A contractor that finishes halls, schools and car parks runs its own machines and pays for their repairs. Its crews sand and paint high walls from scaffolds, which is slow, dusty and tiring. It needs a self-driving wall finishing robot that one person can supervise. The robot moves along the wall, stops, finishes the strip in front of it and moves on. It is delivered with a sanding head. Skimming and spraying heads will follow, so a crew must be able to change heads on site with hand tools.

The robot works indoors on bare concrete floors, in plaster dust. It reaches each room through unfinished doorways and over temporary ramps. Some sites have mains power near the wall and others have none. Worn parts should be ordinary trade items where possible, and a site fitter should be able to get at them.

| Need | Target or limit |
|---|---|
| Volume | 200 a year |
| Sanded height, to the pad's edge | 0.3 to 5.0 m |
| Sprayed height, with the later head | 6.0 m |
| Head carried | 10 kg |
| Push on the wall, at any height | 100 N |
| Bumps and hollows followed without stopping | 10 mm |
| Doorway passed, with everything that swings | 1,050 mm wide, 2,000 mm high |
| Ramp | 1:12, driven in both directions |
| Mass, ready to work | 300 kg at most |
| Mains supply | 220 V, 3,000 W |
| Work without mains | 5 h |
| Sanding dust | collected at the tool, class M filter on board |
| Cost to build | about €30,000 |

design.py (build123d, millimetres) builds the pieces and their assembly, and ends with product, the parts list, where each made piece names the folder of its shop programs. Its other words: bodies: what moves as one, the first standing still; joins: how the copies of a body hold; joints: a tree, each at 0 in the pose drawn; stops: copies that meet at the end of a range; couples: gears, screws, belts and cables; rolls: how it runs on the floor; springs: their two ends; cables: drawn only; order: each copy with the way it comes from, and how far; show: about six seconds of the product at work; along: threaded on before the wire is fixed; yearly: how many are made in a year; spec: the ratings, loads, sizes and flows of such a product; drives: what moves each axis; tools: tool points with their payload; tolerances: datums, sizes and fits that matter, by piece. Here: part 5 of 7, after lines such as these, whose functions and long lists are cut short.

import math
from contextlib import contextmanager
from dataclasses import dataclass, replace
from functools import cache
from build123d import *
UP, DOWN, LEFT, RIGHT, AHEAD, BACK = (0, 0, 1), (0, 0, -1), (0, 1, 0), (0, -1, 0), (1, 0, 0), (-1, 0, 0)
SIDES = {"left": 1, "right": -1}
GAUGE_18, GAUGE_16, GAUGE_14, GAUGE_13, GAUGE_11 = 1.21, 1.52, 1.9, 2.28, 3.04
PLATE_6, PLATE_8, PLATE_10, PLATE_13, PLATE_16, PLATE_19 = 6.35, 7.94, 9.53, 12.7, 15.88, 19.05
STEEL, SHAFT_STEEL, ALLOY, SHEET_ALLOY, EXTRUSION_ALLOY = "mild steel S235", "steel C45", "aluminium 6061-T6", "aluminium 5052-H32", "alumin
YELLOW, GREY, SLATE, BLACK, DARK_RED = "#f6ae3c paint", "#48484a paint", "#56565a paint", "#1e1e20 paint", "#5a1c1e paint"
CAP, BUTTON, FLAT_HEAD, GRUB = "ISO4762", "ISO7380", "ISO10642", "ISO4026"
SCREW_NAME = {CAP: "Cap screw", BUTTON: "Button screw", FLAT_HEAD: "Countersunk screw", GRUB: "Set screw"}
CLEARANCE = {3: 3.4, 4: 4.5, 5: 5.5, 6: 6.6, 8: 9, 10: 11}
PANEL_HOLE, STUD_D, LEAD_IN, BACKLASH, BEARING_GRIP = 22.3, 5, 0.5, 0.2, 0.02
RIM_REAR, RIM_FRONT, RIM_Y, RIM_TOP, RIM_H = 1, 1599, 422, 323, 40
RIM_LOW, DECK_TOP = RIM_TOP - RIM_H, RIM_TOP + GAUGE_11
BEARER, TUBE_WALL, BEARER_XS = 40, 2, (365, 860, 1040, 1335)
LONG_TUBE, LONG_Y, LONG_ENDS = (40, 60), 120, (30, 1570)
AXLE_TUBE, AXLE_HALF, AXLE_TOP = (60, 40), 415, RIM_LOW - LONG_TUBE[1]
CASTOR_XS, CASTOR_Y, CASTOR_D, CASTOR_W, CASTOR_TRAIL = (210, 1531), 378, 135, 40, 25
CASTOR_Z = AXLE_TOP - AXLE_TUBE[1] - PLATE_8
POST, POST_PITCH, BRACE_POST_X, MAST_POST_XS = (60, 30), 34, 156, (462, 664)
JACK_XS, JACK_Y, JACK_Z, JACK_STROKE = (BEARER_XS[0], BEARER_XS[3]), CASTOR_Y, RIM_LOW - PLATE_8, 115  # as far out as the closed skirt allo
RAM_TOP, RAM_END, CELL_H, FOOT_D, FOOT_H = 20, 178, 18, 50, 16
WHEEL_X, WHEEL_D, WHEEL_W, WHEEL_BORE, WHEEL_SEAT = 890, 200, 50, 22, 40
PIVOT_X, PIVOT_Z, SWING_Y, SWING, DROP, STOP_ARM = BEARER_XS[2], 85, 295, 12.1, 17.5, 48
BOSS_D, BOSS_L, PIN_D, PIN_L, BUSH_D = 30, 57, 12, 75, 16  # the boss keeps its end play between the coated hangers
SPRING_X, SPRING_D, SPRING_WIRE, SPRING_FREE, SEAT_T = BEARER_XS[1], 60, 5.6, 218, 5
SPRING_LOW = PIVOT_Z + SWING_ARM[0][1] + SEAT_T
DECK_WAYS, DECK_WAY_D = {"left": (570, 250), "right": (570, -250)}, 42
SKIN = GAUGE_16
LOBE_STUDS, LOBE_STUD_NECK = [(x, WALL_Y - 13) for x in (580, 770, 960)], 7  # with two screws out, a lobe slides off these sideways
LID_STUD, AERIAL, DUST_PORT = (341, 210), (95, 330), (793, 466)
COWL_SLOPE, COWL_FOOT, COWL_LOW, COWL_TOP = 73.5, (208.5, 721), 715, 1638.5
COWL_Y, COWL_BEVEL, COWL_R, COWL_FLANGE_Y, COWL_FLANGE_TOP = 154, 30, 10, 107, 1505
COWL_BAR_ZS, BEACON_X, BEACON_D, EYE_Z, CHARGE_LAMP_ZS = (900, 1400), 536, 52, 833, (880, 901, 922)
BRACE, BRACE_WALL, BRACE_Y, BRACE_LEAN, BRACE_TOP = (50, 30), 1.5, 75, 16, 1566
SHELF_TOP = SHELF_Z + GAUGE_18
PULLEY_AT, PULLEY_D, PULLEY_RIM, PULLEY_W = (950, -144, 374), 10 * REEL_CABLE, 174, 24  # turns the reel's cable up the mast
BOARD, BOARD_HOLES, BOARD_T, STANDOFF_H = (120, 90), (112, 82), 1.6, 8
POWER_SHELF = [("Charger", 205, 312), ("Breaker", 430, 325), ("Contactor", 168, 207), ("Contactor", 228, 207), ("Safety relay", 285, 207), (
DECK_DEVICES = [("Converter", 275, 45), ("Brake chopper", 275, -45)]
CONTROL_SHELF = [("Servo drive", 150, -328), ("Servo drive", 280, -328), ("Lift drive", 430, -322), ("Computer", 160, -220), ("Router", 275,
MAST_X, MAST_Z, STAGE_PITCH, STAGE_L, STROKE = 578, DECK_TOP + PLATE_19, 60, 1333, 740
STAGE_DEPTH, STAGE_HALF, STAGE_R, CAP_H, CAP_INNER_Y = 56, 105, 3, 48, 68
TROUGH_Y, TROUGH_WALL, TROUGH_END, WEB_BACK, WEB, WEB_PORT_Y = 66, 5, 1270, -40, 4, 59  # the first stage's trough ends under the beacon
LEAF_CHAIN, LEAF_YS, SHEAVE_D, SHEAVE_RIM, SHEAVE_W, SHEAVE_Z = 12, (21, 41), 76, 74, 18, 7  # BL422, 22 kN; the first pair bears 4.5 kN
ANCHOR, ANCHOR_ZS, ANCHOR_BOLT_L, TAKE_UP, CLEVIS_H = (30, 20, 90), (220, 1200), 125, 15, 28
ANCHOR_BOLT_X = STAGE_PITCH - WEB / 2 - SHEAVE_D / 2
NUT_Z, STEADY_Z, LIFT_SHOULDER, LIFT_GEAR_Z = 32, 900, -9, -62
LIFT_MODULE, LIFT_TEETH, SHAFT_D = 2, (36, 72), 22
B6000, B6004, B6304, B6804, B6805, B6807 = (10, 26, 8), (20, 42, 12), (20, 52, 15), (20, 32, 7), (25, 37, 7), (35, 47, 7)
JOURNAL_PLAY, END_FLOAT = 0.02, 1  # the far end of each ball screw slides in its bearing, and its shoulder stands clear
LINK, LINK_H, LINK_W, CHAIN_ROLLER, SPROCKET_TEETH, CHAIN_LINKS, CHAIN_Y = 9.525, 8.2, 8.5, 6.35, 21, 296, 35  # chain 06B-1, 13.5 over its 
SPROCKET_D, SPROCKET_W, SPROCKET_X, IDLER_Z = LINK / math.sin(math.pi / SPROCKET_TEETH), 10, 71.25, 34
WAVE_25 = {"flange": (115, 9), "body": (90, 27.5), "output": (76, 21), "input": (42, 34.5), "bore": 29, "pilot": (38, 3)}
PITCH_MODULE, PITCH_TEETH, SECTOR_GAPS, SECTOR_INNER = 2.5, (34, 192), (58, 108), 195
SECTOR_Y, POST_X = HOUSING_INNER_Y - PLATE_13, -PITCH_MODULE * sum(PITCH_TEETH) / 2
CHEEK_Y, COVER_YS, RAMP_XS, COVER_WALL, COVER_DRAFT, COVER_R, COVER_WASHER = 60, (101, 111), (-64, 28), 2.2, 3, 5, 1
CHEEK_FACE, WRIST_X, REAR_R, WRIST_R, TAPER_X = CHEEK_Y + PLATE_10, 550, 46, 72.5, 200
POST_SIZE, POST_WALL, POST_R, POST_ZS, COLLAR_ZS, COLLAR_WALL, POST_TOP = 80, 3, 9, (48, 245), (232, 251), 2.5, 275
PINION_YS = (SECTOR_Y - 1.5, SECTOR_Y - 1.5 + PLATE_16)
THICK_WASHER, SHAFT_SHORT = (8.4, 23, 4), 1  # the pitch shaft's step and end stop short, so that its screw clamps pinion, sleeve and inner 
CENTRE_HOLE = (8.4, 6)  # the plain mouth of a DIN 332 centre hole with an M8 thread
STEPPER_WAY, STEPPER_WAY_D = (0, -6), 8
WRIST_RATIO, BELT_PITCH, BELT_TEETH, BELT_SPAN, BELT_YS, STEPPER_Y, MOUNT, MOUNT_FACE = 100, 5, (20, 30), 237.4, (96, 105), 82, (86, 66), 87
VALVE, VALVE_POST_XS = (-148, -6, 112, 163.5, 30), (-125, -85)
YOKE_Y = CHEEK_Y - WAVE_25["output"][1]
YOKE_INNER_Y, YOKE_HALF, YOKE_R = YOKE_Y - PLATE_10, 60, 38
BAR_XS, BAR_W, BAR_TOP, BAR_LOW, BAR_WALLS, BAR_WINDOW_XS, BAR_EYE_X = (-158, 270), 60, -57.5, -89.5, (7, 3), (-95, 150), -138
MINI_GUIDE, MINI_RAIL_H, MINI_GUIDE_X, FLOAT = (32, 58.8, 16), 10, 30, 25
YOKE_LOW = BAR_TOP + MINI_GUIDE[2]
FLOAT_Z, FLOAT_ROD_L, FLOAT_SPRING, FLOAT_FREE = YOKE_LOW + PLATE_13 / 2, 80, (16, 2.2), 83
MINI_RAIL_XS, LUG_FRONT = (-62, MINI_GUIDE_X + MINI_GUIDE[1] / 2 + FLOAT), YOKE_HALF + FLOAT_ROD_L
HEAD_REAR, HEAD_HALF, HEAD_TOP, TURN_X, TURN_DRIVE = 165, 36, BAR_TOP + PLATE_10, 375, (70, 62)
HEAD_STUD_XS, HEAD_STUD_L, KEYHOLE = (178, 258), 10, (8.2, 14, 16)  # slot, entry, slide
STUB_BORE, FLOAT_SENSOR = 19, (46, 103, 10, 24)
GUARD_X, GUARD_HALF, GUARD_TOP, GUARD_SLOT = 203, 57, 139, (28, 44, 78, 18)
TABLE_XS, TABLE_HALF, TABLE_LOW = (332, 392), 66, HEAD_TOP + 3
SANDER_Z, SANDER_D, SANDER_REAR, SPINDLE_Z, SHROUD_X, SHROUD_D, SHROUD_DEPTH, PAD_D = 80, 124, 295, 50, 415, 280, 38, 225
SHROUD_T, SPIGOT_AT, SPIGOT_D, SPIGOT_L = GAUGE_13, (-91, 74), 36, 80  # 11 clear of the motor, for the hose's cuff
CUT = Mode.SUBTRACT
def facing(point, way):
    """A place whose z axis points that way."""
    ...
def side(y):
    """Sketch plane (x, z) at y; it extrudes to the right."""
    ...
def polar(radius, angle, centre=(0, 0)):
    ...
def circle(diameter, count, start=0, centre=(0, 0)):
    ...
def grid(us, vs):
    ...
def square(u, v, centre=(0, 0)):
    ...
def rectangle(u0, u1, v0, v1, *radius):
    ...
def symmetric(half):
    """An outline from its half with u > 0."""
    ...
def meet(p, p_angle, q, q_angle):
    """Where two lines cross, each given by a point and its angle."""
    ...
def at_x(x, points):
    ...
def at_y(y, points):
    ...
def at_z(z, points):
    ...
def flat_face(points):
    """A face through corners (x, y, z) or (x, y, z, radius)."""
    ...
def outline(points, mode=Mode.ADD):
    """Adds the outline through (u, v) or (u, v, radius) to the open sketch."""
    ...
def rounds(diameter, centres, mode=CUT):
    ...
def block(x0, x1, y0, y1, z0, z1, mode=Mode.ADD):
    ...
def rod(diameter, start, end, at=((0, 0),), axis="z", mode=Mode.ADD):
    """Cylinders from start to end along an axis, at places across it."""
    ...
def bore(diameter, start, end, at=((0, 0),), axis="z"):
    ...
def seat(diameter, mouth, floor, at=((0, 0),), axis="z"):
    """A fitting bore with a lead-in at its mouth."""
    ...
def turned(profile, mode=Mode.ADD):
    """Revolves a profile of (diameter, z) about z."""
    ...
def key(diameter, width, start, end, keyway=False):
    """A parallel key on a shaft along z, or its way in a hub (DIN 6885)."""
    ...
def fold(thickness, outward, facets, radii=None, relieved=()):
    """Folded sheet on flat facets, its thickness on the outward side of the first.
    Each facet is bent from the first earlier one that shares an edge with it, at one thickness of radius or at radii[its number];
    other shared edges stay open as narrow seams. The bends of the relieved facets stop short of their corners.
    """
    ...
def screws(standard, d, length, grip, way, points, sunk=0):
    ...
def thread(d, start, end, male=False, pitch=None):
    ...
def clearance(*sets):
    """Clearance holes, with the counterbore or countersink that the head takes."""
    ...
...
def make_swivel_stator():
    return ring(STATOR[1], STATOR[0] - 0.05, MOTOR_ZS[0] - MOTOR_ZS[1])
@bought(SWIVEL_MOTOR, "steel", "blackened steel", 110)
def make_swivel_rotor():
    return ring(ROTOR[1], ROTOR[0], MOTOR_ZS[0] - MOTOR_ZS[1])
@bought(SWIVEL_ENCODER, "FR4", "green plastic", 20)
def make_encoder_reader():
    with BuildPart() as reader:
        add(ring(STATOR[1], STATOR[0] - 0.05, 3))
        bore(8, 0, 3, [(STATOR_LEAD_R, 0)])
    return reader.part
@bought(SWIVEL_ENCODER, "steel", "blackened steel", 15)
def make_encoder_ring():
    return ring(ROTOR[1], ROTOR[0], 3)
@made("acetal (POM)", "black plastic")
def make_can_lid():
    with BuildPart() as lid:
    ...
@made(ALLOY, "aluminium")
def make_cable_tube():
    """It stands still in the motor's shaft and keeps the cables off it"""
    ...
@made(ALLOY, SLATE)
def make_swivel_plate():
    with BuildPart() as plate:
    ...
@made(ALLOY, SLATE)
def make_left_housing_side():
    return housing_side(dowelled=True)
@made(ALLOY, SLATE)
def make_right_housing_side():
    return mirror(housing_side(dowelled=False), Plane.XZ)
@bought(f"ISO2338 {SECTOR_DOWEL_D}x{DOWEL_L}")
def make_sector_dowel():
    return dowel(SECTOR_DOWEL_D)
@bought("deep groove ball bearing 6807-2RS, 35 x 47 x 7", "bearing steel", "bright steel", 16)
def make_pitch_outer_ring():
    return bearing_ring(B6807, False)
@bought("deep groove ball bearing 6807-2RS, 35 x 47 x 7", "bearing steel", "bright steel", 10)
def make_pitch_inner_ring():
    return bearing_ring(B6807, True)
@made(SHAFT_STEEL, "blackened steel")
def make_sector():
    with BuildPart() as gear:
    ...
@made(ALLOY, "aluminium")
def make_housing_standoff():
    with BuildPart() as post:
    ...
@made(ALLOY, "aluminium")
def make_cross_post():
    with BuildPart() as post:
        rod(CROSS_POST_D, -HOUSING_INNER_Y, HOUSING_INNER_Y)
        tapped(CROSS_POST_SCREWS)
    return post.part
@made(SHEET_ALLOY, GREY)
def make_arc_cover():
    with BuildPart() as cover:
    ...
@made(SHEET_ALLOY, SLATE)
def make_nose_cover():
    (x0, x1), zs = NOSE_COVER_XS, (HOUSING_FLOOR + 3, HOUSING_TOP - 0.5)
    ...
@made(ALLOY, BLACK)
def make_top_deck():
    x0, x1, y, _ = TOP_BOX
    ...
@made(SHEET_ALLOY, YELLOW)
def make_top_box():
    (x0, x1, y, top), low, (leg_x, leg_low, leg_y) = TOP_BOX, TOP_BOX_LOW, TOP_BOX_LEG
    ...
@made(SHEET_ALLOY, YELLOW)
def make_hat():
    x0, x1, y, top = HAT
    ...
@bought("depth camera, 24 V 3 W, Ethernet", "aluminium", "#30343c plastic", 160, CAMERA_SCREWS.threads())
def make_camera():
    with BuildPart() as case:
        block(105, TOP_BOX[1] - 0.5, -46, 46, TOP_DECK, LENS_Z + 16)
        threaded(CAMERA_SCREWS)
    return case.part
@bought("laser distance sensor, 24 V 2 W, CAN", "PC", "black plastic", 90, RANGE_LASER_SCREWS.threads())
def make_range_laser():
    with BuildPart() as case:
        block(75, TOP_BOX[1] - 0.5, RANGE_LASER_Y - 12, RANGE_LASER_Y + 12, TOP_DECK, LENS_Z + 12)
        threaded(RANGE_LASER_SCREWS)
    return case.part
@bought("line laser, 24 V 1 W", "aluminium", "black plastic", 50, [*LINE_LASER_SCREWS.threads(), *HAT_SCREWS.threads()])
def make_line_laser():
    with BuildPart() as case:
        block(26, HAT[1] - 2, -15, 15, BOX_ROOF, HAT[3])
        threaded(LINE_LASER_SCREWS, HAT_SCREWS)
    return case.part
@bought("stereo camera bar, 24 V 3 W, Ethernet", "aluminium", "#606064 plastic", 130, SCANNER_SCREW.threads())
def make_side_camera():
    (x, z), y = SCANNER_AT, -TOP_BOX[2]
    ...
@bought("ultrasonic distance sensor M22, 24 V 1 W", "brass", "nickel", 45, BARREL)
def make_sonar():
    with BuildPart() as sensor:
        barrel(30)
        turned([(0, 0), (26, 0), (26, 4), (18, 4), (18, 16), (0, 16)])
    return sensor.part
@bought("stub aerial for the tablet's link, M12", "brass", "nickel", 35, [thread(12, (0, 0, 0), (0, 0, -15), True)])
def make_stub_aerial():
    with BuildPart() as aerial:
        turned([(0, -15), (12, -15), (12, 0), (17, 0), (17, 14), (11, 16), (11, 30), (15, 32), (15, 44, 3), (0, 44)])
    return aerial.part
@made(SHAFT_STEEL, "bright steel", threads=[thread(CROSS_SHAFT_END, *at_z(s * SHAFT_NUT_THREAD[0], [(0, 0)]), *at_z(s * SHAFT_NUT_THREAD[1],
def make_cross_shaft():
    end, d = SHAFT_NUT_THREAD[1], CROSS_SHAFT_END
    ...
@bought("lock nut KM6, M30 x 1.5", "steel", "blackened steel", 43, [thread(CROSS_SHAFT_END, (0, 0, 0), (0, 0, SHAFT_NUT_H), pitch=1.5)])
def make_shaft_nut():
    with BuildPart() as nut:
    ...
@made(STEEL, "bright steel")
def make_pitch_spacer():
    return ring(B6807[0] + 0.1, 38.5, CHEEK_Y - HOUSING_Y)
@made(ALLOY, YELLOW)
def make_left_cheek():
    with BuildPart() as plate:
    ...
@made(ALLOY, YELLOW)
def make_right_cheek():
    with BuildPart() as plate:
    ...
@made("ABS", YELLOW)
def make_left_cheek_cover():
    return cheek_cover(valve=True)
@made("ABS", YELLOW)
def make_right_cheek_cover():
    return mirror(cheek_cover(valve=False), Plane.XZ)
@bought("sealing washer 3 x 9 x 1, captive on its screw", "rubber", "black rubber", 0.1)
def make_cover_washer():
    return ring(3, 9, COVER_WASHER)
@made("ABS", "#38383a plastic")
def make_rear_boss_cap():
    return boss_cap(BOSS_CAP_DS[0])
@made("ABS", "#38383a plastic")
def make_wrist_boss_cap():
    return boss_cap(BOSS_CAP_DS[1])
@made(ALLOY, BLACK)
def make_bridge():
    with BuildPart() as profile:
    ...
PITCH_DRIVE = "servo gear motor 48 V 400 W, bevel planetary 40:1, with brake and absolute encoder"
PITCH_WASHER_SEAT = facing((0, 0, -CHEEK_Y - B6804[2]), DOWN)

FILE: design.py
@bought(PITCH_DRIVE, "aluminium", BLACK, 3300, [*PITCH_DRIVE_SCREWS.threads(), *POST_SCREWS_LOW.threads()])
def make_pitch_motor():
    half, axis, face = POST_SIZE / 2, [(POST_X, 0)], PINION_YS[0] - 1.5
    with BuildPart() as case:
        rod(84, -CHEEK_Y, face, axis, "y")
        rod(39.97, -CHEEK_Y, -CHEEK_FACE, axis, "y")
        rod(24, -CHEEK_FACE, -CHEEK_FACE - 22, axis, "y")  # angled plug
        block(POST_X - 36, POST_X + 36, -half, face, 0, POST_ZS[0] - 2)
        for size, corner, z0, z1 in ((POST_SIZE, POST_R, POST_ZS[0] - 2, POST_ZS[0]), (POST_SIZE - 2 * POST_WALL - 0.1, POST_R - POST_WALL, POST_ZS[0], 66), (60, 8, 66, 215)):
            with BuildSketch(Plane.XY.offset(z0)):
                with Locations(*axis):
                    RectangleRounded(size, size, corner)
            extrude(amount=z1 - z0)
        bore(28.1, -10, face, axis, "y")
        bore(40.1, -10, 0.1, axis, "y")
        threaded(PITCH_DRIVE_SCREWS, POST_SCREWS_LOW)
    return case.part


@bought(PITCH_DRIVE, "alloy steel", "bright steel", 400, PITCH_SHAFT_SCREW.at(PITCH_WASHER_SEAT).threads())
def make_pitch_motor_shaft():
    end = SHAFT_SHORT - CHEEK_Y - B6804[2]
    with BuildPart() as shaft:
        rod(40, 0, 9.9)
        rod(28, 0, -PINION_YS[0])
        rod(SHAFT_D, -PINION_YS[0], SHAFT_SHORT - PINION_YS[1])
        pin(B6804[0] - JOURNAL_PLAY, end, 0)  # the cheek's bearing slides on by hand
        key(SHAFT_D, 6, -PINION_YS[0], SHAFT_SHORT - PINION_YS[1])
        bore(CENTRE_HOLE[0], end, end + CENTRE_HOLE[1])
        threaded(PITCH_SHAFT_SCREW.at(PITCH_WASHER_SEAT))
    return shaft.part


@bought("hardened washer DIN 6340, M8, 8.4 x 23 x 4", "steel", "blackened steel", 11)
def make_thick_washer():
    return ring(*THICK_WASHER)


@made(SHAFT_STEEL, "blackened steel")
def make_pitch_pinion():
    return spur_gear(PITCH_MODULE, PITCH_TEETH[0], PLATE_16, SHAFT_D, 6)


@made(STEEL, "bright steel")
def make_pinion_sleeve():
    return ring(B6804[0] + 0.1, 23.5, CHEEK_Y - PINION_YS[1])


@bought("BEARING 6804")
def make_cheek_outer_ring():
    return bearing_ring(B6804, False)


@bought("BEARING 6804")
def make_cheek_inner_ring():
    return bearing_ring(B6804, True)


@bought("BEARING 6805")
def make_wrist_outer_ring():
    return bearing_ring(B6805, False)


@bought("BEARING 6805")
def make_wrist_inner_ring():
    return bearing_ring(B6805, True)


def post_square(grown, z0, z1, mode=Mode.ADD):
    half = POST_SIZE / 2 + grown
    extrude(flat_face(at_z(z0, rectangle(POST_X - half, POST_X + half, -half, half, POST_R + grown))), amount=z1 - z0, dir=UP, mode=mode)


@made(ALLOY, SLATE)
def make_post_tube():
    with BuildPart() as tube:
        post_square(0, *POST_ZS)
        post_square(-POST_WALL, *POST_ZS, CUT)
        clearance(POST_SCREWS_LOW, COLLAR_SCREWS)
    return tube.part


@made(ALLOY, YELLOW)
def make_post_collar():
    with BuildPart() as collar:
        post_square(COLLAR_WALL, *COLLAR_ZS)
        post_square(0.1, *COLLAR_ZS, CUT)
        clearance(COLLAR_SCREWS)
    return collar.part


@made("acetal (POM)", "#48484a plastic")
def make_post_cap():
    with BuildPart() as cap:
        post_square(0, POST_ZS[1], POST_TOP)
        post_square(-POST_WALL - 0.1, POST_ZS[1] - 12, POST_ZS[1])
        tapped(COLLAR_SCREWS)
    return cap.part


@bought("airless paint valve, 250 bar, 24 V solenoid, G1/4", "stainless steel", "stainless steel", 900, VALVE_COVER_SCREWS.threads())
def make_paint_valve():
    x0, x1, y0, y1, half = VALVE
    with BuildPart() as valve:
        block(x0 + 4, x1 - 6, y0, y1, 3 - half, half - 3)
        rod(19, x1 - 6, x1 + 24, [((y0 + y1) / 2, 0)], "x")
        rod(14, y1, y1 + 16, [(-38, -10)], "y")
        clearance(VALVE_SCREWS)
        threaded(VALVE_COVER_SCREWS)
    return valve.part


@made(ALLOY, "aluminium")
def make_valve_post():
    return ring(CLEARANCE[5], 12, VALVE[2] - CHEEK_FACE)


@made(SHEET_ALLOY, YELLOW)
def make_valve_cover():
    x0, x1, y0, y1, half = VALVE
    walls = [*[at_z(z, rectangle(x0, x1, y0, y1)) for z in (half, -half)], at_x(x0, rectangle(y0, y1, -half, half))]
    with BuildPart() as cover:
        add(fold(SKIN, LEFT, [at_y(y1, rectangle(x0, x1, -half, half)), *walls]))
        bore(18, y1, y1 + SKIN, [(-38, -10)], "y")
        clearance(VALVE_COVER_SCREWS)
    return cover.part


# ---- Wrist

WRIST_UNIT = f"strain wave gear unit, hollow, high torque, size 25, {WRIST_RATIO}:1, 87 Nm, crossed roller bearing and seals"


@bought(WRIST_UNIT, "alloy steel", "blackened steel", 1428)
def make_wrist_gear_case():
    return wave_case(WAVE_25, WRIST_GEAR_SCREWS)


@bought(WRIST_UNIT, "alloy steel", "bright steel", 420, WRIST_OUTPUT_SCREWS.threads())
def make_wrist_gear_output():
    return wave_output(WAVE_25, WRIST_OUTPUT_SCREWS)


@bought(WRIST_UNIT, "alloy steel", "bright steel", 200, PULLEY_SCREWS.threads())
def make_wrist_wave_generator():
    return wave_input(WAVE_25, PULLEY_SCREWS)


@made(ALLOY, "aluminium")
def make_stepper_mount():
    face = MOUNT_FACE - STEPPER_Y
    with BuildPart() as mount:
        with BuildSketch(Plane.XY.offset(face)):
            RectangleRounded(*MOUNT, 4)
            with Locations(*[(p.X, p.Y) for p, _ in MOUNT_SCREWS.seats]):
                SlotCenterToCenter(4, CLEARANCE[4] + 0.5, mode=CUT)  # sets the belt's tension
        extrude(amount=CHEEK_FACE - MOUNT_FACE)
        with BuildSketch():
            RectangleRounded(58, 58, 6)
        extrude(amount=CHEEK_FACE - STEPPER_Y, mode=CUT)
        seat(38.1, 0, face)
        bore(STEPPER_WAY_D, -MOUNT[0] / 2, -20, [STEPPER_WAY], "x")
        clearance(STEPPER_SCREWS)
    return mount.part


@bought("push-in grommet for an 8 hole", "rubber", "black rubber", 0.6)
def make_stepper_grommet():
    return flanged_bush(5.5, STEPPER_WAY_D, (MOUNT[0] - 58) / 2, STEPPER_WAY_D + 3, 1.5)


WRIST_DRIVE = "closed-loop stepper motor NEMA 23, 48 V 4 A, 1.2 Nm, with brake and multi-turn absolute encoder"


@bought(WRIST_DRIVE, "aluminium", BLACK, 1150, STEPPER_SCREWS.threads())
def make_wrist_stepper():
    with BuildPart() as case:
        with BuildSketch():
            RectangleRounded(57, 57, 6)
        extrude(amount=-112)
        rod(38.07, 0, 1.6)
        bore(8.1, -20, 2)
        bore(24.1, -20, -9.9)
        threaded(STEPPER_SCREWS)
    return case.part


@bought(WRIST_DRIVE, "alloy steel", "bright steel", 50)
def make_wrist_stepper_shaft():
    with BuildPart() as shaft:
        rod(8, -10, 24)
        rod(24, -19.9, -10)
        block(-4, 4, 3.5, 4, 4, 24, CUT)
    return shaft.part


def pulley_d(teeth):
    return teeth * BELT_PITCH / math.pi - 1.14


def pulley(teeth, start, end):
    """Teeth between two flanges, which take one millimetre at each end."""
    with BuildSketch(Plane.XY.offset(start), mode=Mode.PRIVATE) as toothed:
        Circle(pulley_d(teeth) / 2)
        rounds(3, circle(pulley_d(teeth) - 1, teeth))
    extrude(toothed.sketch, amount=end - start, dir=UP)
    for z in (start, end - 1):
        rod(pulley_d(teeth) + 5, z, z + 1)


@bought("timing pulley HTD 5M, 20 teeth, 9 mm belt, bore 8", "aluminium", "aluminium", 28, [thread(4, (0, 4, 9.5), (0, 11, 9.5))])
def make_stepper_pulley():
    with BuildPart() as wheel:
        pulley(BELT_TEETH[0], BELT_YS[0] - STEPPER_Y - 1.5, BELT_YS[1] - STEPPER_Y + 1.5)
        rod(22, 6, BELT_YS[0] - STEPPER_Y - 1.5)
        bore(8, 0, 30)
        bore(4, 0, 11, [(0, 9.5)], "y")
    return wheel.part


@bought("timing pulley HTD 5M, 30 teeth, 9 mm belt, four holes on 35.5", "aluminium", "aluminium", 40)
def make_wrist_pulley():
    with BuildPart() as wheel:
        pulley(BELT_TEETH[1], CHEEK_Y - BELT_YS[1] - 1.5, -WAVE_25["input"][1])
        bore(24, 0, -60)
        clearance(PULLEY_SCREWS)
    return wheel.part


@bought("timing belt HTD 5M, 9 wide, endless, 600 long", "rubber", "black rubber", 22)
def make_wrist_belt():
    small, large = (pulley_d(teeth) / 2 for teeth in BELT_TEETH)
    slope = math.degrees(math.asin((large - small) / BELT_SPAN))
    with BuildPart() as belt:
        with BuildSketch():
            for grown, mode in ((1.7, Mode.ADD), (0, CUT)):
                ends = [(*meet(polar(small + grown, 90 + slope), slope, (x, 0), 90), r + grown) for x, r in ((-small - grown, small), (BELT_SPAN + large + grown, large))]
                outline([*ends, *[(x, -y, r) for x, y, r in reversed(ends)]], mode)
        extrude(amount=BELT_YS[1] - BELT_YS[0])
    return belt.part


def yoke_plate(y):
    with BuildSketch(side(y), mode=Mode.PRIVATE) as shape:
        outline(symmetric([(YOKE_HALF, YOKE_LOW), (YOKE_HALF, YOKE_LOW + PLATE_13, 8), (24, YOKE_R, 30)]))
    extrude(shape.sketch, amount=PLATE_10, dir=RIGHT)
    clearance(YOKE_SCREWS.both())


@made(ALLOY, BLACK)
def make_driven_yoke_plate():
    with BuildPart() as plate:
        yoke_plate(YOKE_Y)
        seat(WAVE_25["pilot"][0], YOKE_Y, YOKE_INNER_Y, axis="y")
        clearance(WRIST_OUTPUT_SCREWS.at(Pos(-WRIST_X, 0, 0) * WRIST_GEAR))  # they hold 230 Nm
    return plate.part


@made(ALLOY, BLACK)
def make_idle_yoke_plate():
    with BuildPart() as plate:
        yoke_plate(-YOKE_INNER_Y)
        bore(B6805[0], -YOKE_Y, -YOKE_INNER_Y, axis="y")
    return plate.part


@made(SHAFT_STEEL, "bright steel")
def make_wrist_stub():
    d, end = B6805[0], CHEEK_Y + B6805[2]
    with BuildPart() as stub:
        turned([(STUB_BORE, YOKE_INNER_Y), (d - 1, YOKE_INNER_Y), (d + 0.05, YOKE_INNER_Y + LEAD_IN), (d + 0.05, YOKE_Y), (d + 3.5, YOKE_Y), (d + 3.5, CHEEK_Y), (d, CHEEK_Y), (d, end - LEAD_IN), (d - 1, end), (STUB_BORE, end)])
    return stub.part


@bought(f"slit cable liner for a {STUB_BORE} bore, with collar", "PA6", "black plastic", 2)
def make_stub_liner():
    return flanged_bush(STUB_BORE - 1.4, STUB_BORE, CHEEK_Y + B6805[2] - YOKE_INNER_Y, STUB_BORE + 3, 1)


FLOAT_ROD = facing((LUG_FRONT, 0, FLOAT_Z), AHEAD)


@made(ALLOY, BLACK)
def make_yoke_base():
    with BuildPart() as plate:
        block(-YOKE_HALF, YOKE_HALF, -YOKE_INNER_Y, YOKE_INNER_Y, YOKE_LOW, YOKE_LOW + PLATE_13)
        clearance(MINI_GUIDE_SCREWS.at(*MINI_GUIDES))
        tapped(YOKE_SCREWS.both(), screws(CAP, 6, FLOAT_ROD_L + 11, FLOAT_ROD_L, UP, [(0, 0, 0)]).at(FLOAT_ROD), FLOAT_SENSOR_SCREWS)
    return plate.part


@bought("inductive position sensor, 30 of travel, 24 V, CAN", "PBT-GF30", "black plastic", 25)
def make_float_sensor():
    """It reads the steel screw head that runs under it, and so the float's travel and the pad's force"""
    (x0, x1, y0, y1), top = FLOAT_SENSOR, YOKE_LOW + PLATE_13
    with BuildPart() as sensor:
        block(x0, YOKE_HALF + 1, y0 - 5, y1, top, top + FLOAT_SENSOR_SCREWS.grip)
        block(YOKE_HALF + 1, x1, y0, y1, YOKE_LOW, top + FLOAT_SENSOR_SCREWS.grip)
        clearance(FLOAT_SENSOR_SCREWS)
    return sensor.part


@bought("miniature profile rail, size 15", "stainless steel", "bright steel", 150)
def make_mini_rail():
    return guide_rail(MINI_RAIL_XS[1] - MINI_RAIL_XS[0], MINI_RAIL_H, MINI_RAIL_SCREWS)


@bought("miniature ball runner block, size 15, long", "stainless steel", "bright steel", 92, MINI_GUIDE_SCREWS.threads())
def make_mini_block():
    return guide_block(MINI_GUIDE, MINI_RAIL_H, MINI_GUIDE_SCREWS)


@cache
def bar_section():
    with BuildSketch() as section:
        outline(rectangle(-BAR_W / 2, BAR_W / 2, BAR_LOW, BAR_TOP, 2))
        outline(rectangle(BAR_WALLS[1] - BAR_W / 2, BAR_W / 2 - BAR_WALLS[1], BAR_LOW + BAR_WALLS[0], BAR_TOP - BAR_WALLS[0], 1), CUT)
    return section.sketch


@made(ALLOY, "aluminium")
def make_tool_bar():
    with BuildPart() as bar:
        extrude(Plane.YZ.offset(BAR_XS[0]) * bar_section(), amount=BAR_XS[1] - BAR_XS[0], dir=AHEAD)
        with BuildSketch(side(0)):
            with Locations(*grid(BAR_WINDOW_XS, [(BAR_TOP + BAR_LOW) / 2])):
                SlotOverall(66, 16)
        extrude(amount=BAR_W, both=True, mode=CUT)
        tapped(MINI_RAIL_SCREWS.at(MINI_RAIL), LUG_FOOT_SCREWS, HEAD_SCREWS, wall=BAR_WALLS[0])
        bore(6, BAR_TOP, BAR_TOP - BAR_WALLS[0], grid(HEAD_STUD_XS, [0]))
        bore(6, BAR_LOW, BAR_LOW + BAR_WALLS[0], [(BAR_EYE_X, 0)])
    return bar.part


def shoulder_screw(length):
    with BuildPart() as bolt:
        turned([(0, 5.5), (13, 5.5), (13, 0), (8, 0), (8, -length), (6, -length), (6, -length - 11), (0, -length - 11)])
        with BuildSketch(Plane.XY.offset(5.5)):
            RegularPolygon(2, 6, major_radius=False)
        extrude(amount=-3.3, mode=CUT)
    return bolt.part


@bought(f"shoulder screw ISO 7379, 8 x {HEAD_STUD_L}, M6", "alloy steel", "blackened steel", 11, [thread(6, (0, 0, -HEAD_STUD_L), (0, 0, -HEAD_STUD_L - 11), True)])
def make_head_stud():
    return shoulder_screw(HEAD_STUD_L)


@bought("eye bolt M6 x 11, for the strap that carries the hose", "steel", "blackened steel", 18, [thread(6, (0, 0, 0), (0, 0, -11), True)])
def make_hose_eye():
    return eye_bolt(6, 11, 28, 6)


@cache
def lug_section():
    x0, x1 = MINI_RAIL_XS[1], LUG_FRONT
    with BuildSketch() as section:
        outline([(x0, BAR_TOP), (x1, BAR_TOP), (x1, FLOAT_Z + 10), (x1 - 10, FLOAT_Z + 10), (x1 - 10, BAR_TOP + 10, 4), (x0, BAR_TOP + 10)])
    return section.sketch


@made(ALLOY, "aluminium")
def make_spring_lug():
    with BuildPart() as lug:
        extrude(side(21) * lug_section(), amount=42, dir=RIGHT)
        bore(8.5, LUG_FRONT, LUG_FRONT - 10, [(0, FLOAT_Z)], "x")
        clearance(LUG_FOOT_SCREWS)
    return lug.part


@bought("shoulder screw ISO 7379, 8 x 80, M6", "alloy steel", "blackened steel", 38, [thread(6, (0, 0, -FLOAT_ROD_L), (0, 0, -FLOAT_ROD_L - 11), True)])
def make_float_rod():
    return shoulder_screw(FLOAT_ROD_L)


FLOAT_FITTED = FLOAT_ROD_L - 10


@made("spring steel", "blackened steel")
def make_float_spring():
    return ring(FLOAT_SPRING[0] - 2 * FLOAT_SPRING[1], FLOAT_SPRING[0], FLOAT_FITTED)  # presses the pad on a wall with 77 to 224 N and, less the head's weight, on a ceiling with 10 to 157 N


# ---- Sanding head


@made(ALLOY, "aluminium")
def make_head_plate():
    with BuildPart() as plate:
        with BuildSketch(Plane.XY.offset(BAR_TOP)):
            outline([(HEAD_REAR, HEAD_HALF, 6), (HEAD_REAR, -HEAD_HALF, 6), (TURN_X + HEAD_HALF, -HEAD_HALF, HEAD_HALF), (TURN_X + HEAD_HALF, HEAD_HALF, HEAD_HALF)])
            rounds(40, [(TURN_X, 0)])
            rounds(16, [(BAR_XS[1] + 30, 0)])
            slot, entry, slide = KEYHOLE  # the head hangs on two studs while its screws are out
            with Locations(*[(x - slide / 2, 0) for x in HEAD_STUD_XS]):
                SlotCenterToCenter(slide, slot, mode=CUT)
            rounds(entry, [(x - slide, 0) for x in HEAD_STUD_XS])
        extrude(amount=PLATE_10)
        clearance(HEAD_SCREWS, TURN_DRIVE_SCREWS)
        tapped(GUARD_SCREWS, wall=PLATE_10)
    return plate.part


@made(SHEET_ALLOY, BLACK)
def make_head_guard():
    foot, (y, z, length, width) = HEAD_TOP + GAUGE_11, GUARD_SLOT
    wall = at_x(GUARD_X, [(-GUARD_HALF, foot), (GUARD_HALF, foot), (GUARD_HALF, GUARD_TOP, 6), (-GUARD_HALF, GUARD_TOP, 6)])
    with BuildPart() as guard:
        add(fold(GAUGE_11, BACK, [wall, at_z(foot, rectangle(GUARD_X, GUARD_X + 30, -GUARD_HALF, GUARD_HALF))]))
        with BuildSketch(Plane.YZ.offset(GUARD_X)):
            with Locations((y, z), (-y, z)):
                RectangleRounded(width, length, 3)
        extrude(amount=-GAUGE_11, mode=CUT)
        clearance(GUARD_SCREWS)
    return guard.part


TURN_ACTUATOR = "geared servo actuator 70, 48 V 100 W, 80:1, 20 Nm, with drive, brake and absolute encoder, CAN"


@bought(TURN_ACTUATOR, "aluminium", "grey steel", 650, TURN_DRIVE_SCREWS.threads())
def make_turn_actuator():
    axis, (diameter, height) = [(TURN_X, 0)], TURN_DRIVE
    with BuildPart() as case:
        rod(diameter, BAR_TOP, BAR_TOP - height, axis)
        rod(39.97, BAR_TOP, BAR_TOP + 3, axis)
        block(TURN_X - diameter / 2 - 14, TURN_X, -12, 12, BAR_TOP - 46, BAR_TOP - 24)  # plug
        bore(36.1, BAR_TOP + 3, BAR_TOP - 20, axis)
        bore(46.1, BAR_TOP - 9.9, BAR_TOP - 20, axis)
        threaded(TURN_DRIVE_SCREWS)
    return case.part


@bought(TURN_ACTUATOR, "alloy steel", "bright steel", 200, TABLE_SCREWS.threads())
def make_turn_output():
    with BuildPart() as flange:
        rod(36, TABLE_LOW, BAR_TOP - 10, [(TURN_X, 0)])
        rod(46, BAR_TOP - 10, BAR_TOP - 19.9, [(TURN_X, 0)])
        threaded(TABLE_SCREWS)
    return flange.part


@made(ALLOY, "aluminium")
def make_turntable():
    with BuildPart() as plate:
        block(*TABLE_XS, -TABLE_HALF, TABLE_HALF, TABLE_LOW, TABLE_LOW + PLATE_10)
        clearance(TABLE_SCREWS)
        tapped(UPRIGHT_SCREWS, STRUT_LOW_SCREW.both())
    return plate.part


@made(ALLOY, "aluminium")
def make_sander_upright():
    with BuildPart() as plate:
        with BuildSketch(Plane.YZ.offset(TABLE_XS[1])):
            outline(symmetric([(TABLE_HALF, TABLE_LOW), (TABLE_HALF, SPINDLE_Z + 8, 10), (30, SPINDLE_Z + 52, 20)]))
            rounds(60, [(0, SPINDLE_Z)])
        extrude(amount=PLATE_10)
        clearance(UPRIGHT_SCREWS, SANDER_SCREWS.at(SPINDLE))
        tapped(STRUT_SCREWS.both())
    return plate.part


@made(SHEET_ALLOY, "aluminium")
def make_sander_strut():
    with BuildPart() as plate:
        with BuildSketch(side(GAUGE_11 / 2)):
            outline([(TABLE_XS[0] + 8, TABLE_LOW, 3), (UPRIGHT_FACE, TABLE_LOW, 3), (UPRIGHT_FACE, SPINDLE_Z, 3), (TABLE_XS[1] - 6, SPINDLE_Z, 3), (TABLE_XS[0] + 8, TABLE_LOW + 14, 3)])
        extrude(amount=GAUGE_11)
        clearance(*[s.at(Pos(0, -TABLE_HALF - GAUGE_11 / 2, 0)) for s in (STRUT_LOW_SCREW, STRUT_SCREWS)])
    return plate.part


SANDER = "brushless sander motor 48 V 800 W, geared to 1400 rpm, M14 spindle, with socket"
SANDER_AXIS, PAD_THREAD = [(0, SANDER_Z - SPINDLE_Z)], ((0, 0, 12), (0, 0, 26))


@bought(SANDER, "aluminium", "aluminium", 2100, [*SANDER_SCREWS.threads(), *SHROUD_SCREWS.threads()])
def make_sander_motor():
    face = TABLE_XS[1] - SHROUD_X
    with BuildPart() as case:
        rod(SANDER_D, SANDER_REAR - SHROUD_X + 22, face - 30, SANDER_AXIS)
        rod(104, face - 30, face, SANDER_AXIS)
        rod(96, face - 30, face)
        rod(59.97, face, 0)
        bore(20.1, -30, 0)
        bore(34.1, -30, -19.9)
        threaded(SANDER_SCREWS, SHROUD_SCREWS)
    return case.part


@bought(SANDER, "PA6", "#303032 plastic", 120)
def make_sander_cowl():
    rear, top = SANDER_REAR - SHROUD_X, SANDER_AXIS[0][1] + SANDER_D / 2
    with BuildPart() as cowl:
        rod(SANDER_D, rear, rear + 22, SANDER_AXIS)
        rod(12, top - 12, top + 14, grid((-26, 0, 26), [rear + 11]), "y")  # glands
        rod(22, rear - 12, rear, [(0, -5)])  # keyed socket
    return cowl.part


@bought(SANDER, "alloy steel", "bright steel", 180, [thread(14, *PAD_THREAD, True, 2)])
def make_sander_spindle():
    with BuildPart() as spindle:
        turned([(0, -29.9), (34, -29.9), (34, -20), (20, -20), (20, 12), (14, 12), (14, 26), (0, 26)])
    return spindle.part


SHROUD_FORM = [(0, SHROUD_T), (120, SHROUD_T, 5), (126, 10, 7), (SHROUD_D / 2 - SHROUD_T, 13, 5), (SHROUD_D / 2 - SHROUD_T, SHROUD_DEPTH)]  # radius, depth


@made(SHEET_ALLOY, DARK_RED)
def make_shroud():
    rim = SHROUD_FORM[-1][0]
    with BuildPart() as dish:
        with BuildSketch(Plane.XZ):
            inside = [*SHROUD_FORM[:-1], (rim, 2 * SHROUD_DEPTH), (0, 2 * SHROUD_DEPTH)]
            outline(inside)
            offset(amount=SHROUD_T, kind=Kind.INTERSECTION)
            outline(inside, CUT)
            outline(rectangle(12, SHROUD_D, -1, SHROUD_DEPTH), Mode.INTERSECT)
        revolve(axis=Axis.Z)
        bore(32, 0, SHROUD_T, [(SPIGOT_AT[0], SPIGOT_AT[1] - SPINDLE_Z)])
        clearance(SHROUD_SCREWS)
    return dish.part


@made(ALLOY, "aluminium")
def make_dust_spigot():
    with BuildPart() as spigot:  # takes a 36 mm hose cuff
        turned([(28, -SHROUD_T), (31.8, -SHROUD_T), (31.8, 0), (42, 0), (42, 36), (SPIGOT_D, 38), (SPIGOT_D, SPIGOT_L - 1), (SPIGOT_D - 2, SPIGOT_L), (28, SPIGOT_L)])
    return spigot.part


@bought("brush strip ring, 275 x 16", "PA6", DARK_RED, 45)
def make_brush_ring():
    return ring(SHROUD_D - 14, SHROUD_D - 2 * SHROUD_T - 0.06, 16)

@bought("hook-and-loop backing pad 225 on a rubber hub that tilts 5 degrees any way, M14, with foam interface and a 120 grit disc", "PA6", "#b9a58a plastic", 420, [thread(14, *PAD_THREAD, pitch=2)])
def make_sanding_pad():
    with BuildPart() as pad:
        turned([(14, 12), (36, 12), (36, 16), (28, 17), (28, 22), (70, 24), (PAD_D - 8, 30), (PAD_D, 42), (0, 42), (0, 28), (14, 28)])  # its waist is the rubber joint
    return pad.part

# ---- Order of assembly: each call places copies on a body and adds their step


class Bench:
    def __init__(self):
        self.places, self.bodies, self.joins, self.order = {}, {}, [], []
        self.steps, self.body, self.datum = self.order, None, Pos()

    def on(self, body, datum=None):
        self.body, self.datum = body, self.datum if datum is None else datum

    def copy(self, name, place, body=None):
        self.places.setdefault(name, []).append(self.datum * place)
        self.bodies.setdefault(body or self.body, []).append(copy := f"{name}-{len(self.places[name])}")
        return copy

    def heading(self, place, way):
        return [round(v, 5) for v in (self.datum * place * Pos(way)).position - (self.datum * place).position]

    def put(self, name, *places, way=UP, travel=120, join=None, **how):
        """Copies come from way, in their own axes; join is a word and the copies that each is joined to."""
        names, steps = [], {}
        for place in places or [Pos()]:
            names.append(self.copy(name, place))
            heading = self.heading(place, way)
            steps.setdefault(tuple(heading), {"put": [], **(how or {"from": heading, "travel": travel})})["put"].append(names[-1])
            self.joins += [[names[-1], other, join[0]] for other in (join[1:] if join else [])]
        self.steps += steps.values()
        return names if len(names) > 1 else names[0]

    def unit(self, place, parts, way=UP, travel=120):
        """The parts of one bought unit, as (name, body) or (name, body, place in the unit)."""
        names = [self.copy(part[0], place * (part[2] if len(part) > 2 else Pos()), part[1]) for part in parts]
        self.steps.append({"put": names, "from": self.heading(place, way), "travel": travel})
        return names

    def screw(self, *sets, **how):
        for s in sets:
            name = f"{SCREW_NAME[s.standard]} M{s.d}x{s.length}"
            PIECES[name] = {"bought": f"{s.standard} M{s.d}x{s.length}"}
            names = self.put(name, *s.places(), travel=s.length + s.sunk + 2, **how)
        return names

    def clinch(self, s, sheet):
        self.put(f"Clinch nut {s.d}", *s.nuts(), travel=6, join=("press", sheet))

    def studs(self, places, sheet, d=STUD_D):
        self.put(f"Stud {d}", *places, way=DOWN, travel=20, join=("press", sheet))

    @contextmanager
    def aside(self, name, way=None, travel=300, path=None):
        """What is put in here is built on its own, then brought in as one."""
        outer, self.steps = self.steps, []
        yield
        self.order.append({"group": name, "steps": self.steps})
        self.steps = outer
        self.steps.append({"put": [f"@{name}"], **({"path": path} if path else {"from": way, "travel": travel} if way else {})})


bench = Bench()
put, unit, screw, clinch, studs, aside, on = bench.put, bench.unit, bench.screw, bench.clinch, bench.studs, bench.aside, bench.on
PLACES = bench.places


def mount_devices(devices, top, sheet=GAUGE_18):
    for name, x, y in devices:
        put(name, Pos(x, y, top))
        screw(device_screws(name, sheet).at(Pos(x, y, top)))


on("chassis")
long_tubes = put("Long tube", *[Pos(0, s * LONG_Y, RIM_LOW - LONG_TUBE[1] / 2) for s in (1, -1)])
bearers = put("Bearer", *[Pos(x, 0, RIM_TOP - BEARER / 2) for x in BEARER_XS], join=("weld", *long_tubes))
axles = put("Axle tube", *[Pos(x, 0, AXLE_TOP - AXLE_TUBE[1] / 2) for x in CASTOR_XS], way=DOWN, join=("weld", *long_tubes))
side_rims = []
for hand, y, screw_set in (("left", RIM_Y, SIDE_SKIRT_SCREWS), ("right", GAUGE_11 - RIM_Y, SIDE_SKIRT_SCREWS.right())):
    with aside(f"{hand} rim", (0, SIDES[hand], 0), 120):
        side_rims.append(put("Side rim", Pos(0, y, 0), join=("weld", *bearers)))
        clinch(screw_set.some(1), side_rims[-1])
for name, way, sets in (("Rear rim", BACK, REAR_RIM_SCREWS), ("Front rim", AHEAD, FRONT_RIM_SCREWS)):
    with aside(name.lower(), way, 120):
        rim = put(name, join=("weld", *side_rims))
        for screw_set in sets:
            clinch(screw_set, rim)
CORNERS = {f"{end} {hand}": (k, s) for k, end in enumerate(("rear", "front")) for hand, s in SIDES.items()}
for k, s in CORNERS.values():
    put("Mounting pad", Pos(CASTOR_XS[k], s * CASTOR_Y, CASTOR_Z), way=DOWN, join=("weld", axles[k]))
    put("Mounting pad", Pos(JACK_XS[k], s * JACK_Y, JACK_Z), way=DOWN, join=("weld", bearers[3 * k]))
for s, tube in zip((1, -1), long_tubes):
    put("Frame post", *[Pos(x, s * LONG_Y, RIM_LOW) for x in (BRACE_POST_X, *MAST_POST_XS)], join=("weld", tube))
    put("Wheel hanger", *[Pos(PIVOT_X, s * SWING_Y + e * (PIN_L - PLATE_6) / 2, PIVOT_Z) for e in (1, -1)], way=DOWN, join=("weld", bearers[2]))
    put("Spring seat", facing((SPRING_X, s * SWING_Y, RIM_LOW), DOWN), join=("weld", bearers[1]))
for x, bearer in zip(BEARER_XS, bearers):
    put("Rivet nut", *DECK_SCREWS.at(Pos(x, 0, 0)).places(GAUGE_11), travel=15, join=("crimp", bearer))
with aside("deck", UP, 120):
    deck = put("Deck")
    studs(DECK_STUDS, deck)
    put("Deck grommet", *[Pos(x, y, DECK_TOP) for x, y in DECK_WAYS.values()], travel=10, join=("press", deck))
    put("Lobe stud", *[Pos(x, s * y, DECK_TOP) for x, y in LOBE_STUDS for s in (1, -1)], travel=10, join=("press", deck))
    clinch(LOBE_SCREWS.both(), deck)
    mount_devices(DECK_DEVICES, DECK_TOP, GAUGE_11)
screw(DECK_SCREWS.at(*[Pos(x, 0, 0) for x in BEARER_XS]))


def bolt_earth(place):
    put("Earth lug", place, travel=12)
    put("Nut 5", place * Pos(0, 0, EARTH_SCREW.grip), travel=12)


def mount_board(name, place, sheet):
    put("Board standoff", *[place * Pos(x, y, 0) for x, y in square(*BOARD_HOLES)], way=DOWN, travel=15, join=("press", sheet))
    put(name, place * Pos(0, 0, STANDOFF_H))
    screw(BOARD_SCREWS.at(place))


def mount_in_panel(place, *names):
    unit(place, [(name, None) for name in names], travel=70)
    put("Panel nut", place * facing((0, 0, -SKIN), DOWN), travel=50)


put("Battery", *BATTERIES, travel=220)
screw(BATTERY_SCREWS.at(*BATTERIES))
bolt_earth(DECK_EARTH)
put("Dust extractor", EXTRACTOR)
screw(EXTRACTOR_SCREWS.at(EXTRACTOR))
unit(Pos(PULLEY_AT), [("Pulley stand", None), ("Guide pulley", "guide pulley", facing((0, 0, 0), AHEAD))])
put("Nut 5", *[place * Pos(0, 0, GAUGE_11 + 3) for place in PULLEY_STUDS], travel=15)
unit(REEL, [("Reel stand", None), ("Reel drum", "reel", facing((0, 0, 0), LEFT))])
screw(REEL_SCREWS.at(REEL))
for name, devices, s in (("Power shelf", POWER_SHELF, 1), ("Control shelf", CONTROL_SHELF, -1)):
    handed = lambda screw_set: screw_set if s > 0 else screw_set.right()
    with aside(name.lower(), UP):
        sheet = put(name)
        clinch(handed(SHELF_SCREWS), sheet)
        if s < 0:
            mount_board("Base board", BASE_BOARD, sheet)
        else:
            studs([SHELF_EARTH * Pos(0, 0, -GAUGE_18)], sheet)
            bolt_earth(SHELF_EARTH)
        mount_devices(devices, SHELF_TOP)
        put("Lid post", Pos(LID_STUD[0], s * LID_STUD[1], SHELF_TOP))
        screw(handed(LID_POST_SCREW))
    screw(handed(SHELF_SCREWS))

for corner, (k, s) in CORNERS.items():
    on("chassis")
    place = Pos(CASTOR_XS[k], s * CASTOR_Y, CASTOR_Z)
    unit(place, [("Castor plate", None), ("Castor fork", f"{corner} fork"), ("Castor wheel", f"{corner} castor", facing(*at_y(0, [CASTOR_AXLE]), LEFT))], DOWN)
    for row, out in ((PAD_SCREWS.seats[::2], -60), (PAD_SCREWS.seats[1::2], 60)):
        screw(replace(PAD_SCREWS, seats=row).at(place), path=[(0, 0, -13), (0, out, 0)])
    place = Pos(JACK_XS[k], s * JACK_Y, JACK_Z) * Rot(0, 0, 90 - 90 * s)
    unit(place, [("Jack case", None), ("Jack ram", f"{corner} ram")], DOWN, 240)
    screw(PAD_SCREWS.at(place))
    on(f"{corner} ram")
    put("Load cell", place * Pos(0, 0, -RAM_END), way=DOWN, travel=40)
    put("Jack foot", place * Pos(0, 0, -RAM_END - CELL_H), way=DOWN, travel=40)

for hand, s in SIDES.items():
    pivot, out = Pos(PIVOT_X, s * SWING_Y, PIVOT_Z), (0, s, 0)
    axle = facing((WHEEL_X, s * (SWING_Y - PLATE_10 / 2), WHEEL_D / 2), out) * Rot(0, 0, 90 + 90 * s)
    on(f"{hand} swing arm")
    with aside(f"{hand} wheel set", DOWN, 220):
        arm = put("Swing arm", pivot)
        boss = put("Pivot boss", pivot * facing((0, 0, 0), out), join=("weld", arm))
        put("Spring seat", Pos(SPRING_X, s * SWING_Y, SPRING_LOW - SEAT_T), join=("weld", arm))
        put("Pivot bush", *[pivot * facing((0, e * BOSS_L / 2, 0), (0, e, 0)) for e in (1, -1)], travel=30, join=("press", boss))
        unit(axle, [("Wheel motor", None), ("Wheel shaft", f"{hand} wheel")], DOWN)
        screw(GEARBOX_SCREWS.at(axle))
        put("Wheel spring", Pos(SPRING_X, s * SWING_Y, SPRING_LOW))
        on(f"{hand} wheel")
        put("Drive wheel", axle * Pos(0, 0, WHEEL_SEAT + WHEEL_W / 2))
        put("Shaft washer", axle * Pos(0, 0, WHEEL_SEAT + WHEEL_W), travel=20)
        screw(WHEEL_SCREW.at(axle))
    on("chassis")
    pins = [pivot * facing((x, -s * PIN_L / 2, 0), (0, -s, 0)) for x in (0, STOP_ARM)]
    put("Pivot pin", *pins, travel=95)
    put("Nut 10", *[pin * facing((0, 0, -PIN_L), DOWN) for pin in pins], travel=20)


def close_hub(place, washer="Gear washer", screw_set=HUB_SCREW):
    put(washer, place, travel=20)
    screw(screw_set.at(place))


def fit_anchors(places):
    bolts = [place * Pos(ANCHOR_BOLT_X, 0, 0) for place in places]
    put("Anchor bracket", *places, way=AHEAD, travel=70)
    screw(ANCHOR_SCREWS.at(*places))
    put("Thin nut 10", *bolts, travel=20)
    put("Anchor bolt", *[bolt * Pos(0, 0, TAKE_UP) for bolt in bolts], travel=ANCHOR_BOLT_L)
    put("Nut 10", *[bolt * facing((0, 0, -ANCHOR[2]), DOWN) for bolt in bolts], travel=25)


def leaf_y(k):
    """The chains over stage k; every other pair runs further in, so that the sheaves pass each other."""
    return LEAF_YS[k % 2]


STAGE_BODIES = ["chassis", *[f"stage {k}" for k in range(1, 6)]]


def build_stage(k):
    on(STAGE_BODIES[k], STAGE_AT[k])
    put(("Base stage", "Driven stage", *3 * ["Middle stage"], "Last stage")[k])
    for s in (1, -1) if k > 0 else ():
        rollers, pads = ([facing(p, (0, s, 0)) for p in at_y(s * TROUGH_Y, holes)] for holes in (ROLLERS, SIDE_PADS))
        put("Track roller", *[place * Rot(0, 0, turn) for place, turn in zip(rollers, (180, 0, 180, 0))], travel=40)
        put("Side pad", *pads, travel=40)
        put("Nut 8", *[place * facing((0, 0, -TROUGH_WALL), DOWN) for place in rollers + pads], travel=15)
    if k > 1:
        fit_anchors(LOWER_ANCHORS[leaf_y(k - 1)])
    if k < 4:
        fit_anchors(UPPER_ANCHORS[leaf_y(k + 1)])
    if k == 5:
        put("Cap block", *CAPS)
        screw(CAP_BLOCK_SCREWS.at(*CAPS))


def cap_stage(k):
    with aside(f"cap {k}", UP, 80):
        put("Cap block", *CAPS)
        put("Keeper", *CAPS, way=LEFT, travel=20)
        screw(KEEPER_SCREWS.at(*CAPS))
    screw(CAP_BLOCK_SCREWS.at(*CAPS))


def fit_sheaves(k):
    with aside(f"sheaves {k}", UP, 100):
        axle = put(("Narrow sheave axle", "Sheave axle")[k % 2], SHEAVE_AXIS)
        for (hand, s), end in zip(SIDES.items(), IDLER_ENDS):
            place = SHEAVE_AXIS * end * Pos(0, 0, leaf_y(k))
            on(f"{hand} sheave {k}")
            with aside(f"{hand} sheave {k}", (0, s, 0), 70):
                sheave = put("Sheave", place)
                outer, inner = unit(place * Pos(0, 0, -B6304[2] / 2), [("Sheave outer ring", None), ("Sheave inner ring", STAGE_BODIES[k])], travel=25)
            bench.joins += [[outer, sheave, "press"], [inner, axle, "press"]]
    on(STAGE_BODIES[k])
    screw(AXLE_SCREWS)


with aside("mast", UP, 200):
    build_stage(0)
    cap_stage(0)
    with aside("steady", AHEAD, 80):
        housing = put("Steady block", STEADY_BLOCK)
        outer, _ = unit(LIFT_SCREW * Pos(0, 0, STEADY_Z), [("Steady outer ring", None), ("Steady inner ring", "lift screw")], DOWN, 20)
    screw(STEADY_SCREWS.at(STEADY_BLOCK))
    for k in range(1, 6):
        with aside(f"stage {k}", DOWN, STAGE_L + 2 * CAP_H + 30):
            build_stage(k)
            if k == 1:
                put("Lift nut block", NUT_BLOCK, way=BACK)
                screw(NUT_BLOCK_SCREWS.at(NUT_BLOCK))
            if k == 5:
                put("Hoist pedestal", PEDESTAL, way=AHEAD)
                unit(HOIST, [("Hoist motor", None), ("Hoist shaft", "hoist shaft", HOIST_AXIS)], AHEAD)
                screw(PEDESTAL_SCREWS.at(PEDESTAL), HOIST_SCREWS.at(HOIST))
                put("Lift rail", *LIFT_RAILS, travel=30)
                put("Stop sleeve", *LIFT_STOPS[:2], travel=30)
                screw(LIFT_RAIL_SCREWS.at(*LIFT_RAILS), STOP_SCREW.at(*LIFT_STOPS[:2]))
                idler = facing((SPROCKET_X, 0, STAGE_L + IDLER_Z), LEFT)
                with aside("idlers", UP, 140):
                    put("Idler axle", idler)
                    put("Idler spacer", idler * Pos(0, 0, -IDLER_SPACER_L / 2), travel=150)
                    for hand, end in zip(SIDES, IDLER_ENDS):
                        on(f"{hand} idler")
                        put("Idler sprocket", idler * end * Pos(0, 0, CHAIN_Y))
                        on("stage 5")
                        put("Idler sleeve", idler * end * Pos(0, 0, STAGE_HALF - IDLER_SLEEVE_L - 0.1))
                    for s in (1, -1):
                        put("Ear", Pos(0, s * (STAGE_HALF + PLATE_6 / 2), STAGE_L), way=(0, s, 0), travel=20)
                    screw(IDLER_SCREW.at(*[idler * end for end in IDLER_ENDS]))
                screw(EAR_SCREWS.at(*CAPS))
                on("hoist shaft")
                for s, end in zip((1, -1), SPROCKET_SEATS):
                    put("Drive sprocket", HOIST * HOIST_AXIS * Pos(0, 0, s * CHAIN_Y), way=(0, 0, s), travel=14)
                    close_hub(HOIST * HOIST_AXIS * end)
        if k < 5:
            fit_sheaves(k)
            cap_stage(k)
    on("lift screw", STAGE_AT[0])
    unit(LIFT_SCREW, [("Lift screw", None), ("Lift nut", "stage 1", Pos(0, 0, NUT_Z))], DOWN, 1100)
    bench.joins += [[outer, housing, "press"]]
    on("stage 1")
    screw(LIFT_NUT_SCREWS.at(LIFT_SCREW * Pos(0, 0, NUT_Z)))
    on("chassis")
    put("Foot plate", way=DOWN)
    screw(FOOT_SCREWS, WEB_FOOT_SCREWS)
    unit(LIFT_SCREW, [("Lift support", None), ("Lift support ring", "lift screw")], DOWN)
    unit(LIFT_MOTOR, [("Lift motor", None), ("Lift motor shaft", "lift rotor", Rot(0, 0, 180 / LIFT_TEETH[0]))], UP, 100)
    screw(LIFT_SUPPORT_SCREWS.at(LIFT_SCREW), LIFT_MOTOR_SCREWS.at(LIFT_MOTOR))
    on("lift screw")
    put("Lift gear", LIFT_SCREW * Pos(0, 0, LIFT_END), way=DOWN, travel=30)
    close_hub(LIFT_SCREW * GEAR_SEAT)
    on("lift rotor")
    put("Lift pinion", LIFT_MOTOR * Pos(0, 0, LIFT_END) * Rot(0, 0, 180 / LIFT_TEETH[0]), way=DOWN, travel=30)
    close_hub(LIFT_MOTOR * GEAR_SEAT, "Shaft washer", PINION_SCREW)
on("chassis", Pos())
screw(POST_SCREWS.at(*MAST_POSTS))
put("Cowl bar", *COWL_BARS, way=BACK, travel=20)
put("Tie bar", *BRACE_HEADS, way=BACK, travel=20)
screw(COWL_BAR_SCREWS.at(*COWL_BARS), TIE_BAR_SCREWS.at(*BRACE_HEADS))

on("chassis", Pos())
with aside("cowl", path=[(0, 0, 0.5), (-700, 0, 0)]):
    back = put("Cowl back")
    for hand, s in SIDES.items():
        wall = put(f"{hand.capitalize()} cowl side", way=(0, s, 0), join=("weld", back))
        put("Cowl corner", Plane((COWL_CENTRE[0], s * COWL_Y, COWL_CENTRE[1]), *at_y(0, [polar(1, 90 + COWL_SLOPE / 2)]), (0, s, 0)).location, join=("weld", back, wall))
    for hand, screw_set in (("Left", COWL_SCREWS), ("Right", COWL_SCREWS.right())):
        clinch(screw_set, f"{hand} cowl side-1")
    mount_in_panel(Pos(BEACON_X, 0, COWL_TOP + SKIN), "Beacon base", "Beacon lens")
    put("Charge lamp", *[on_cowl_back(z) for z in CHARGE_LAMP_ZS], way=DOWN, travel=20, join=("glue", back))
    with aside("braces", bench.heading(BRACE_AXIS, DOWN), 950):
        foot = put("Brace foot")
        put("Earth lug", FRAME_EARTH, travel=10)
        screw(EARTH_SCREW.at(FRAME_EARTH))
        braces = []
        for s in (1, -1):
            braces.append(put("Brace", Pos(0, s * BRACE_Y, 0) * BRACE_AXIS, join=("weld", foot)))
            put("Brace lug", Pos(0, s * (BRACE_Y + 1), 0), way=AHEAD, join=("weld", braces[-1]))
        put("Eye plate", EYE_PLATE, join=("weld", *braces))
    put("Cowl eye", on_cowl_back(EYE_Z), travel=40)
    put("Brace head", *BRACE_HEADS, way=AHEAD)
    screw(LUG_SCREW.at(*BRACE_HEADS))
screw(BRACE_FOOT_SCREWS, BRACE_HEAD_SCREWS.at(*BRACE_HEADS), COWL_SCREWS.both())
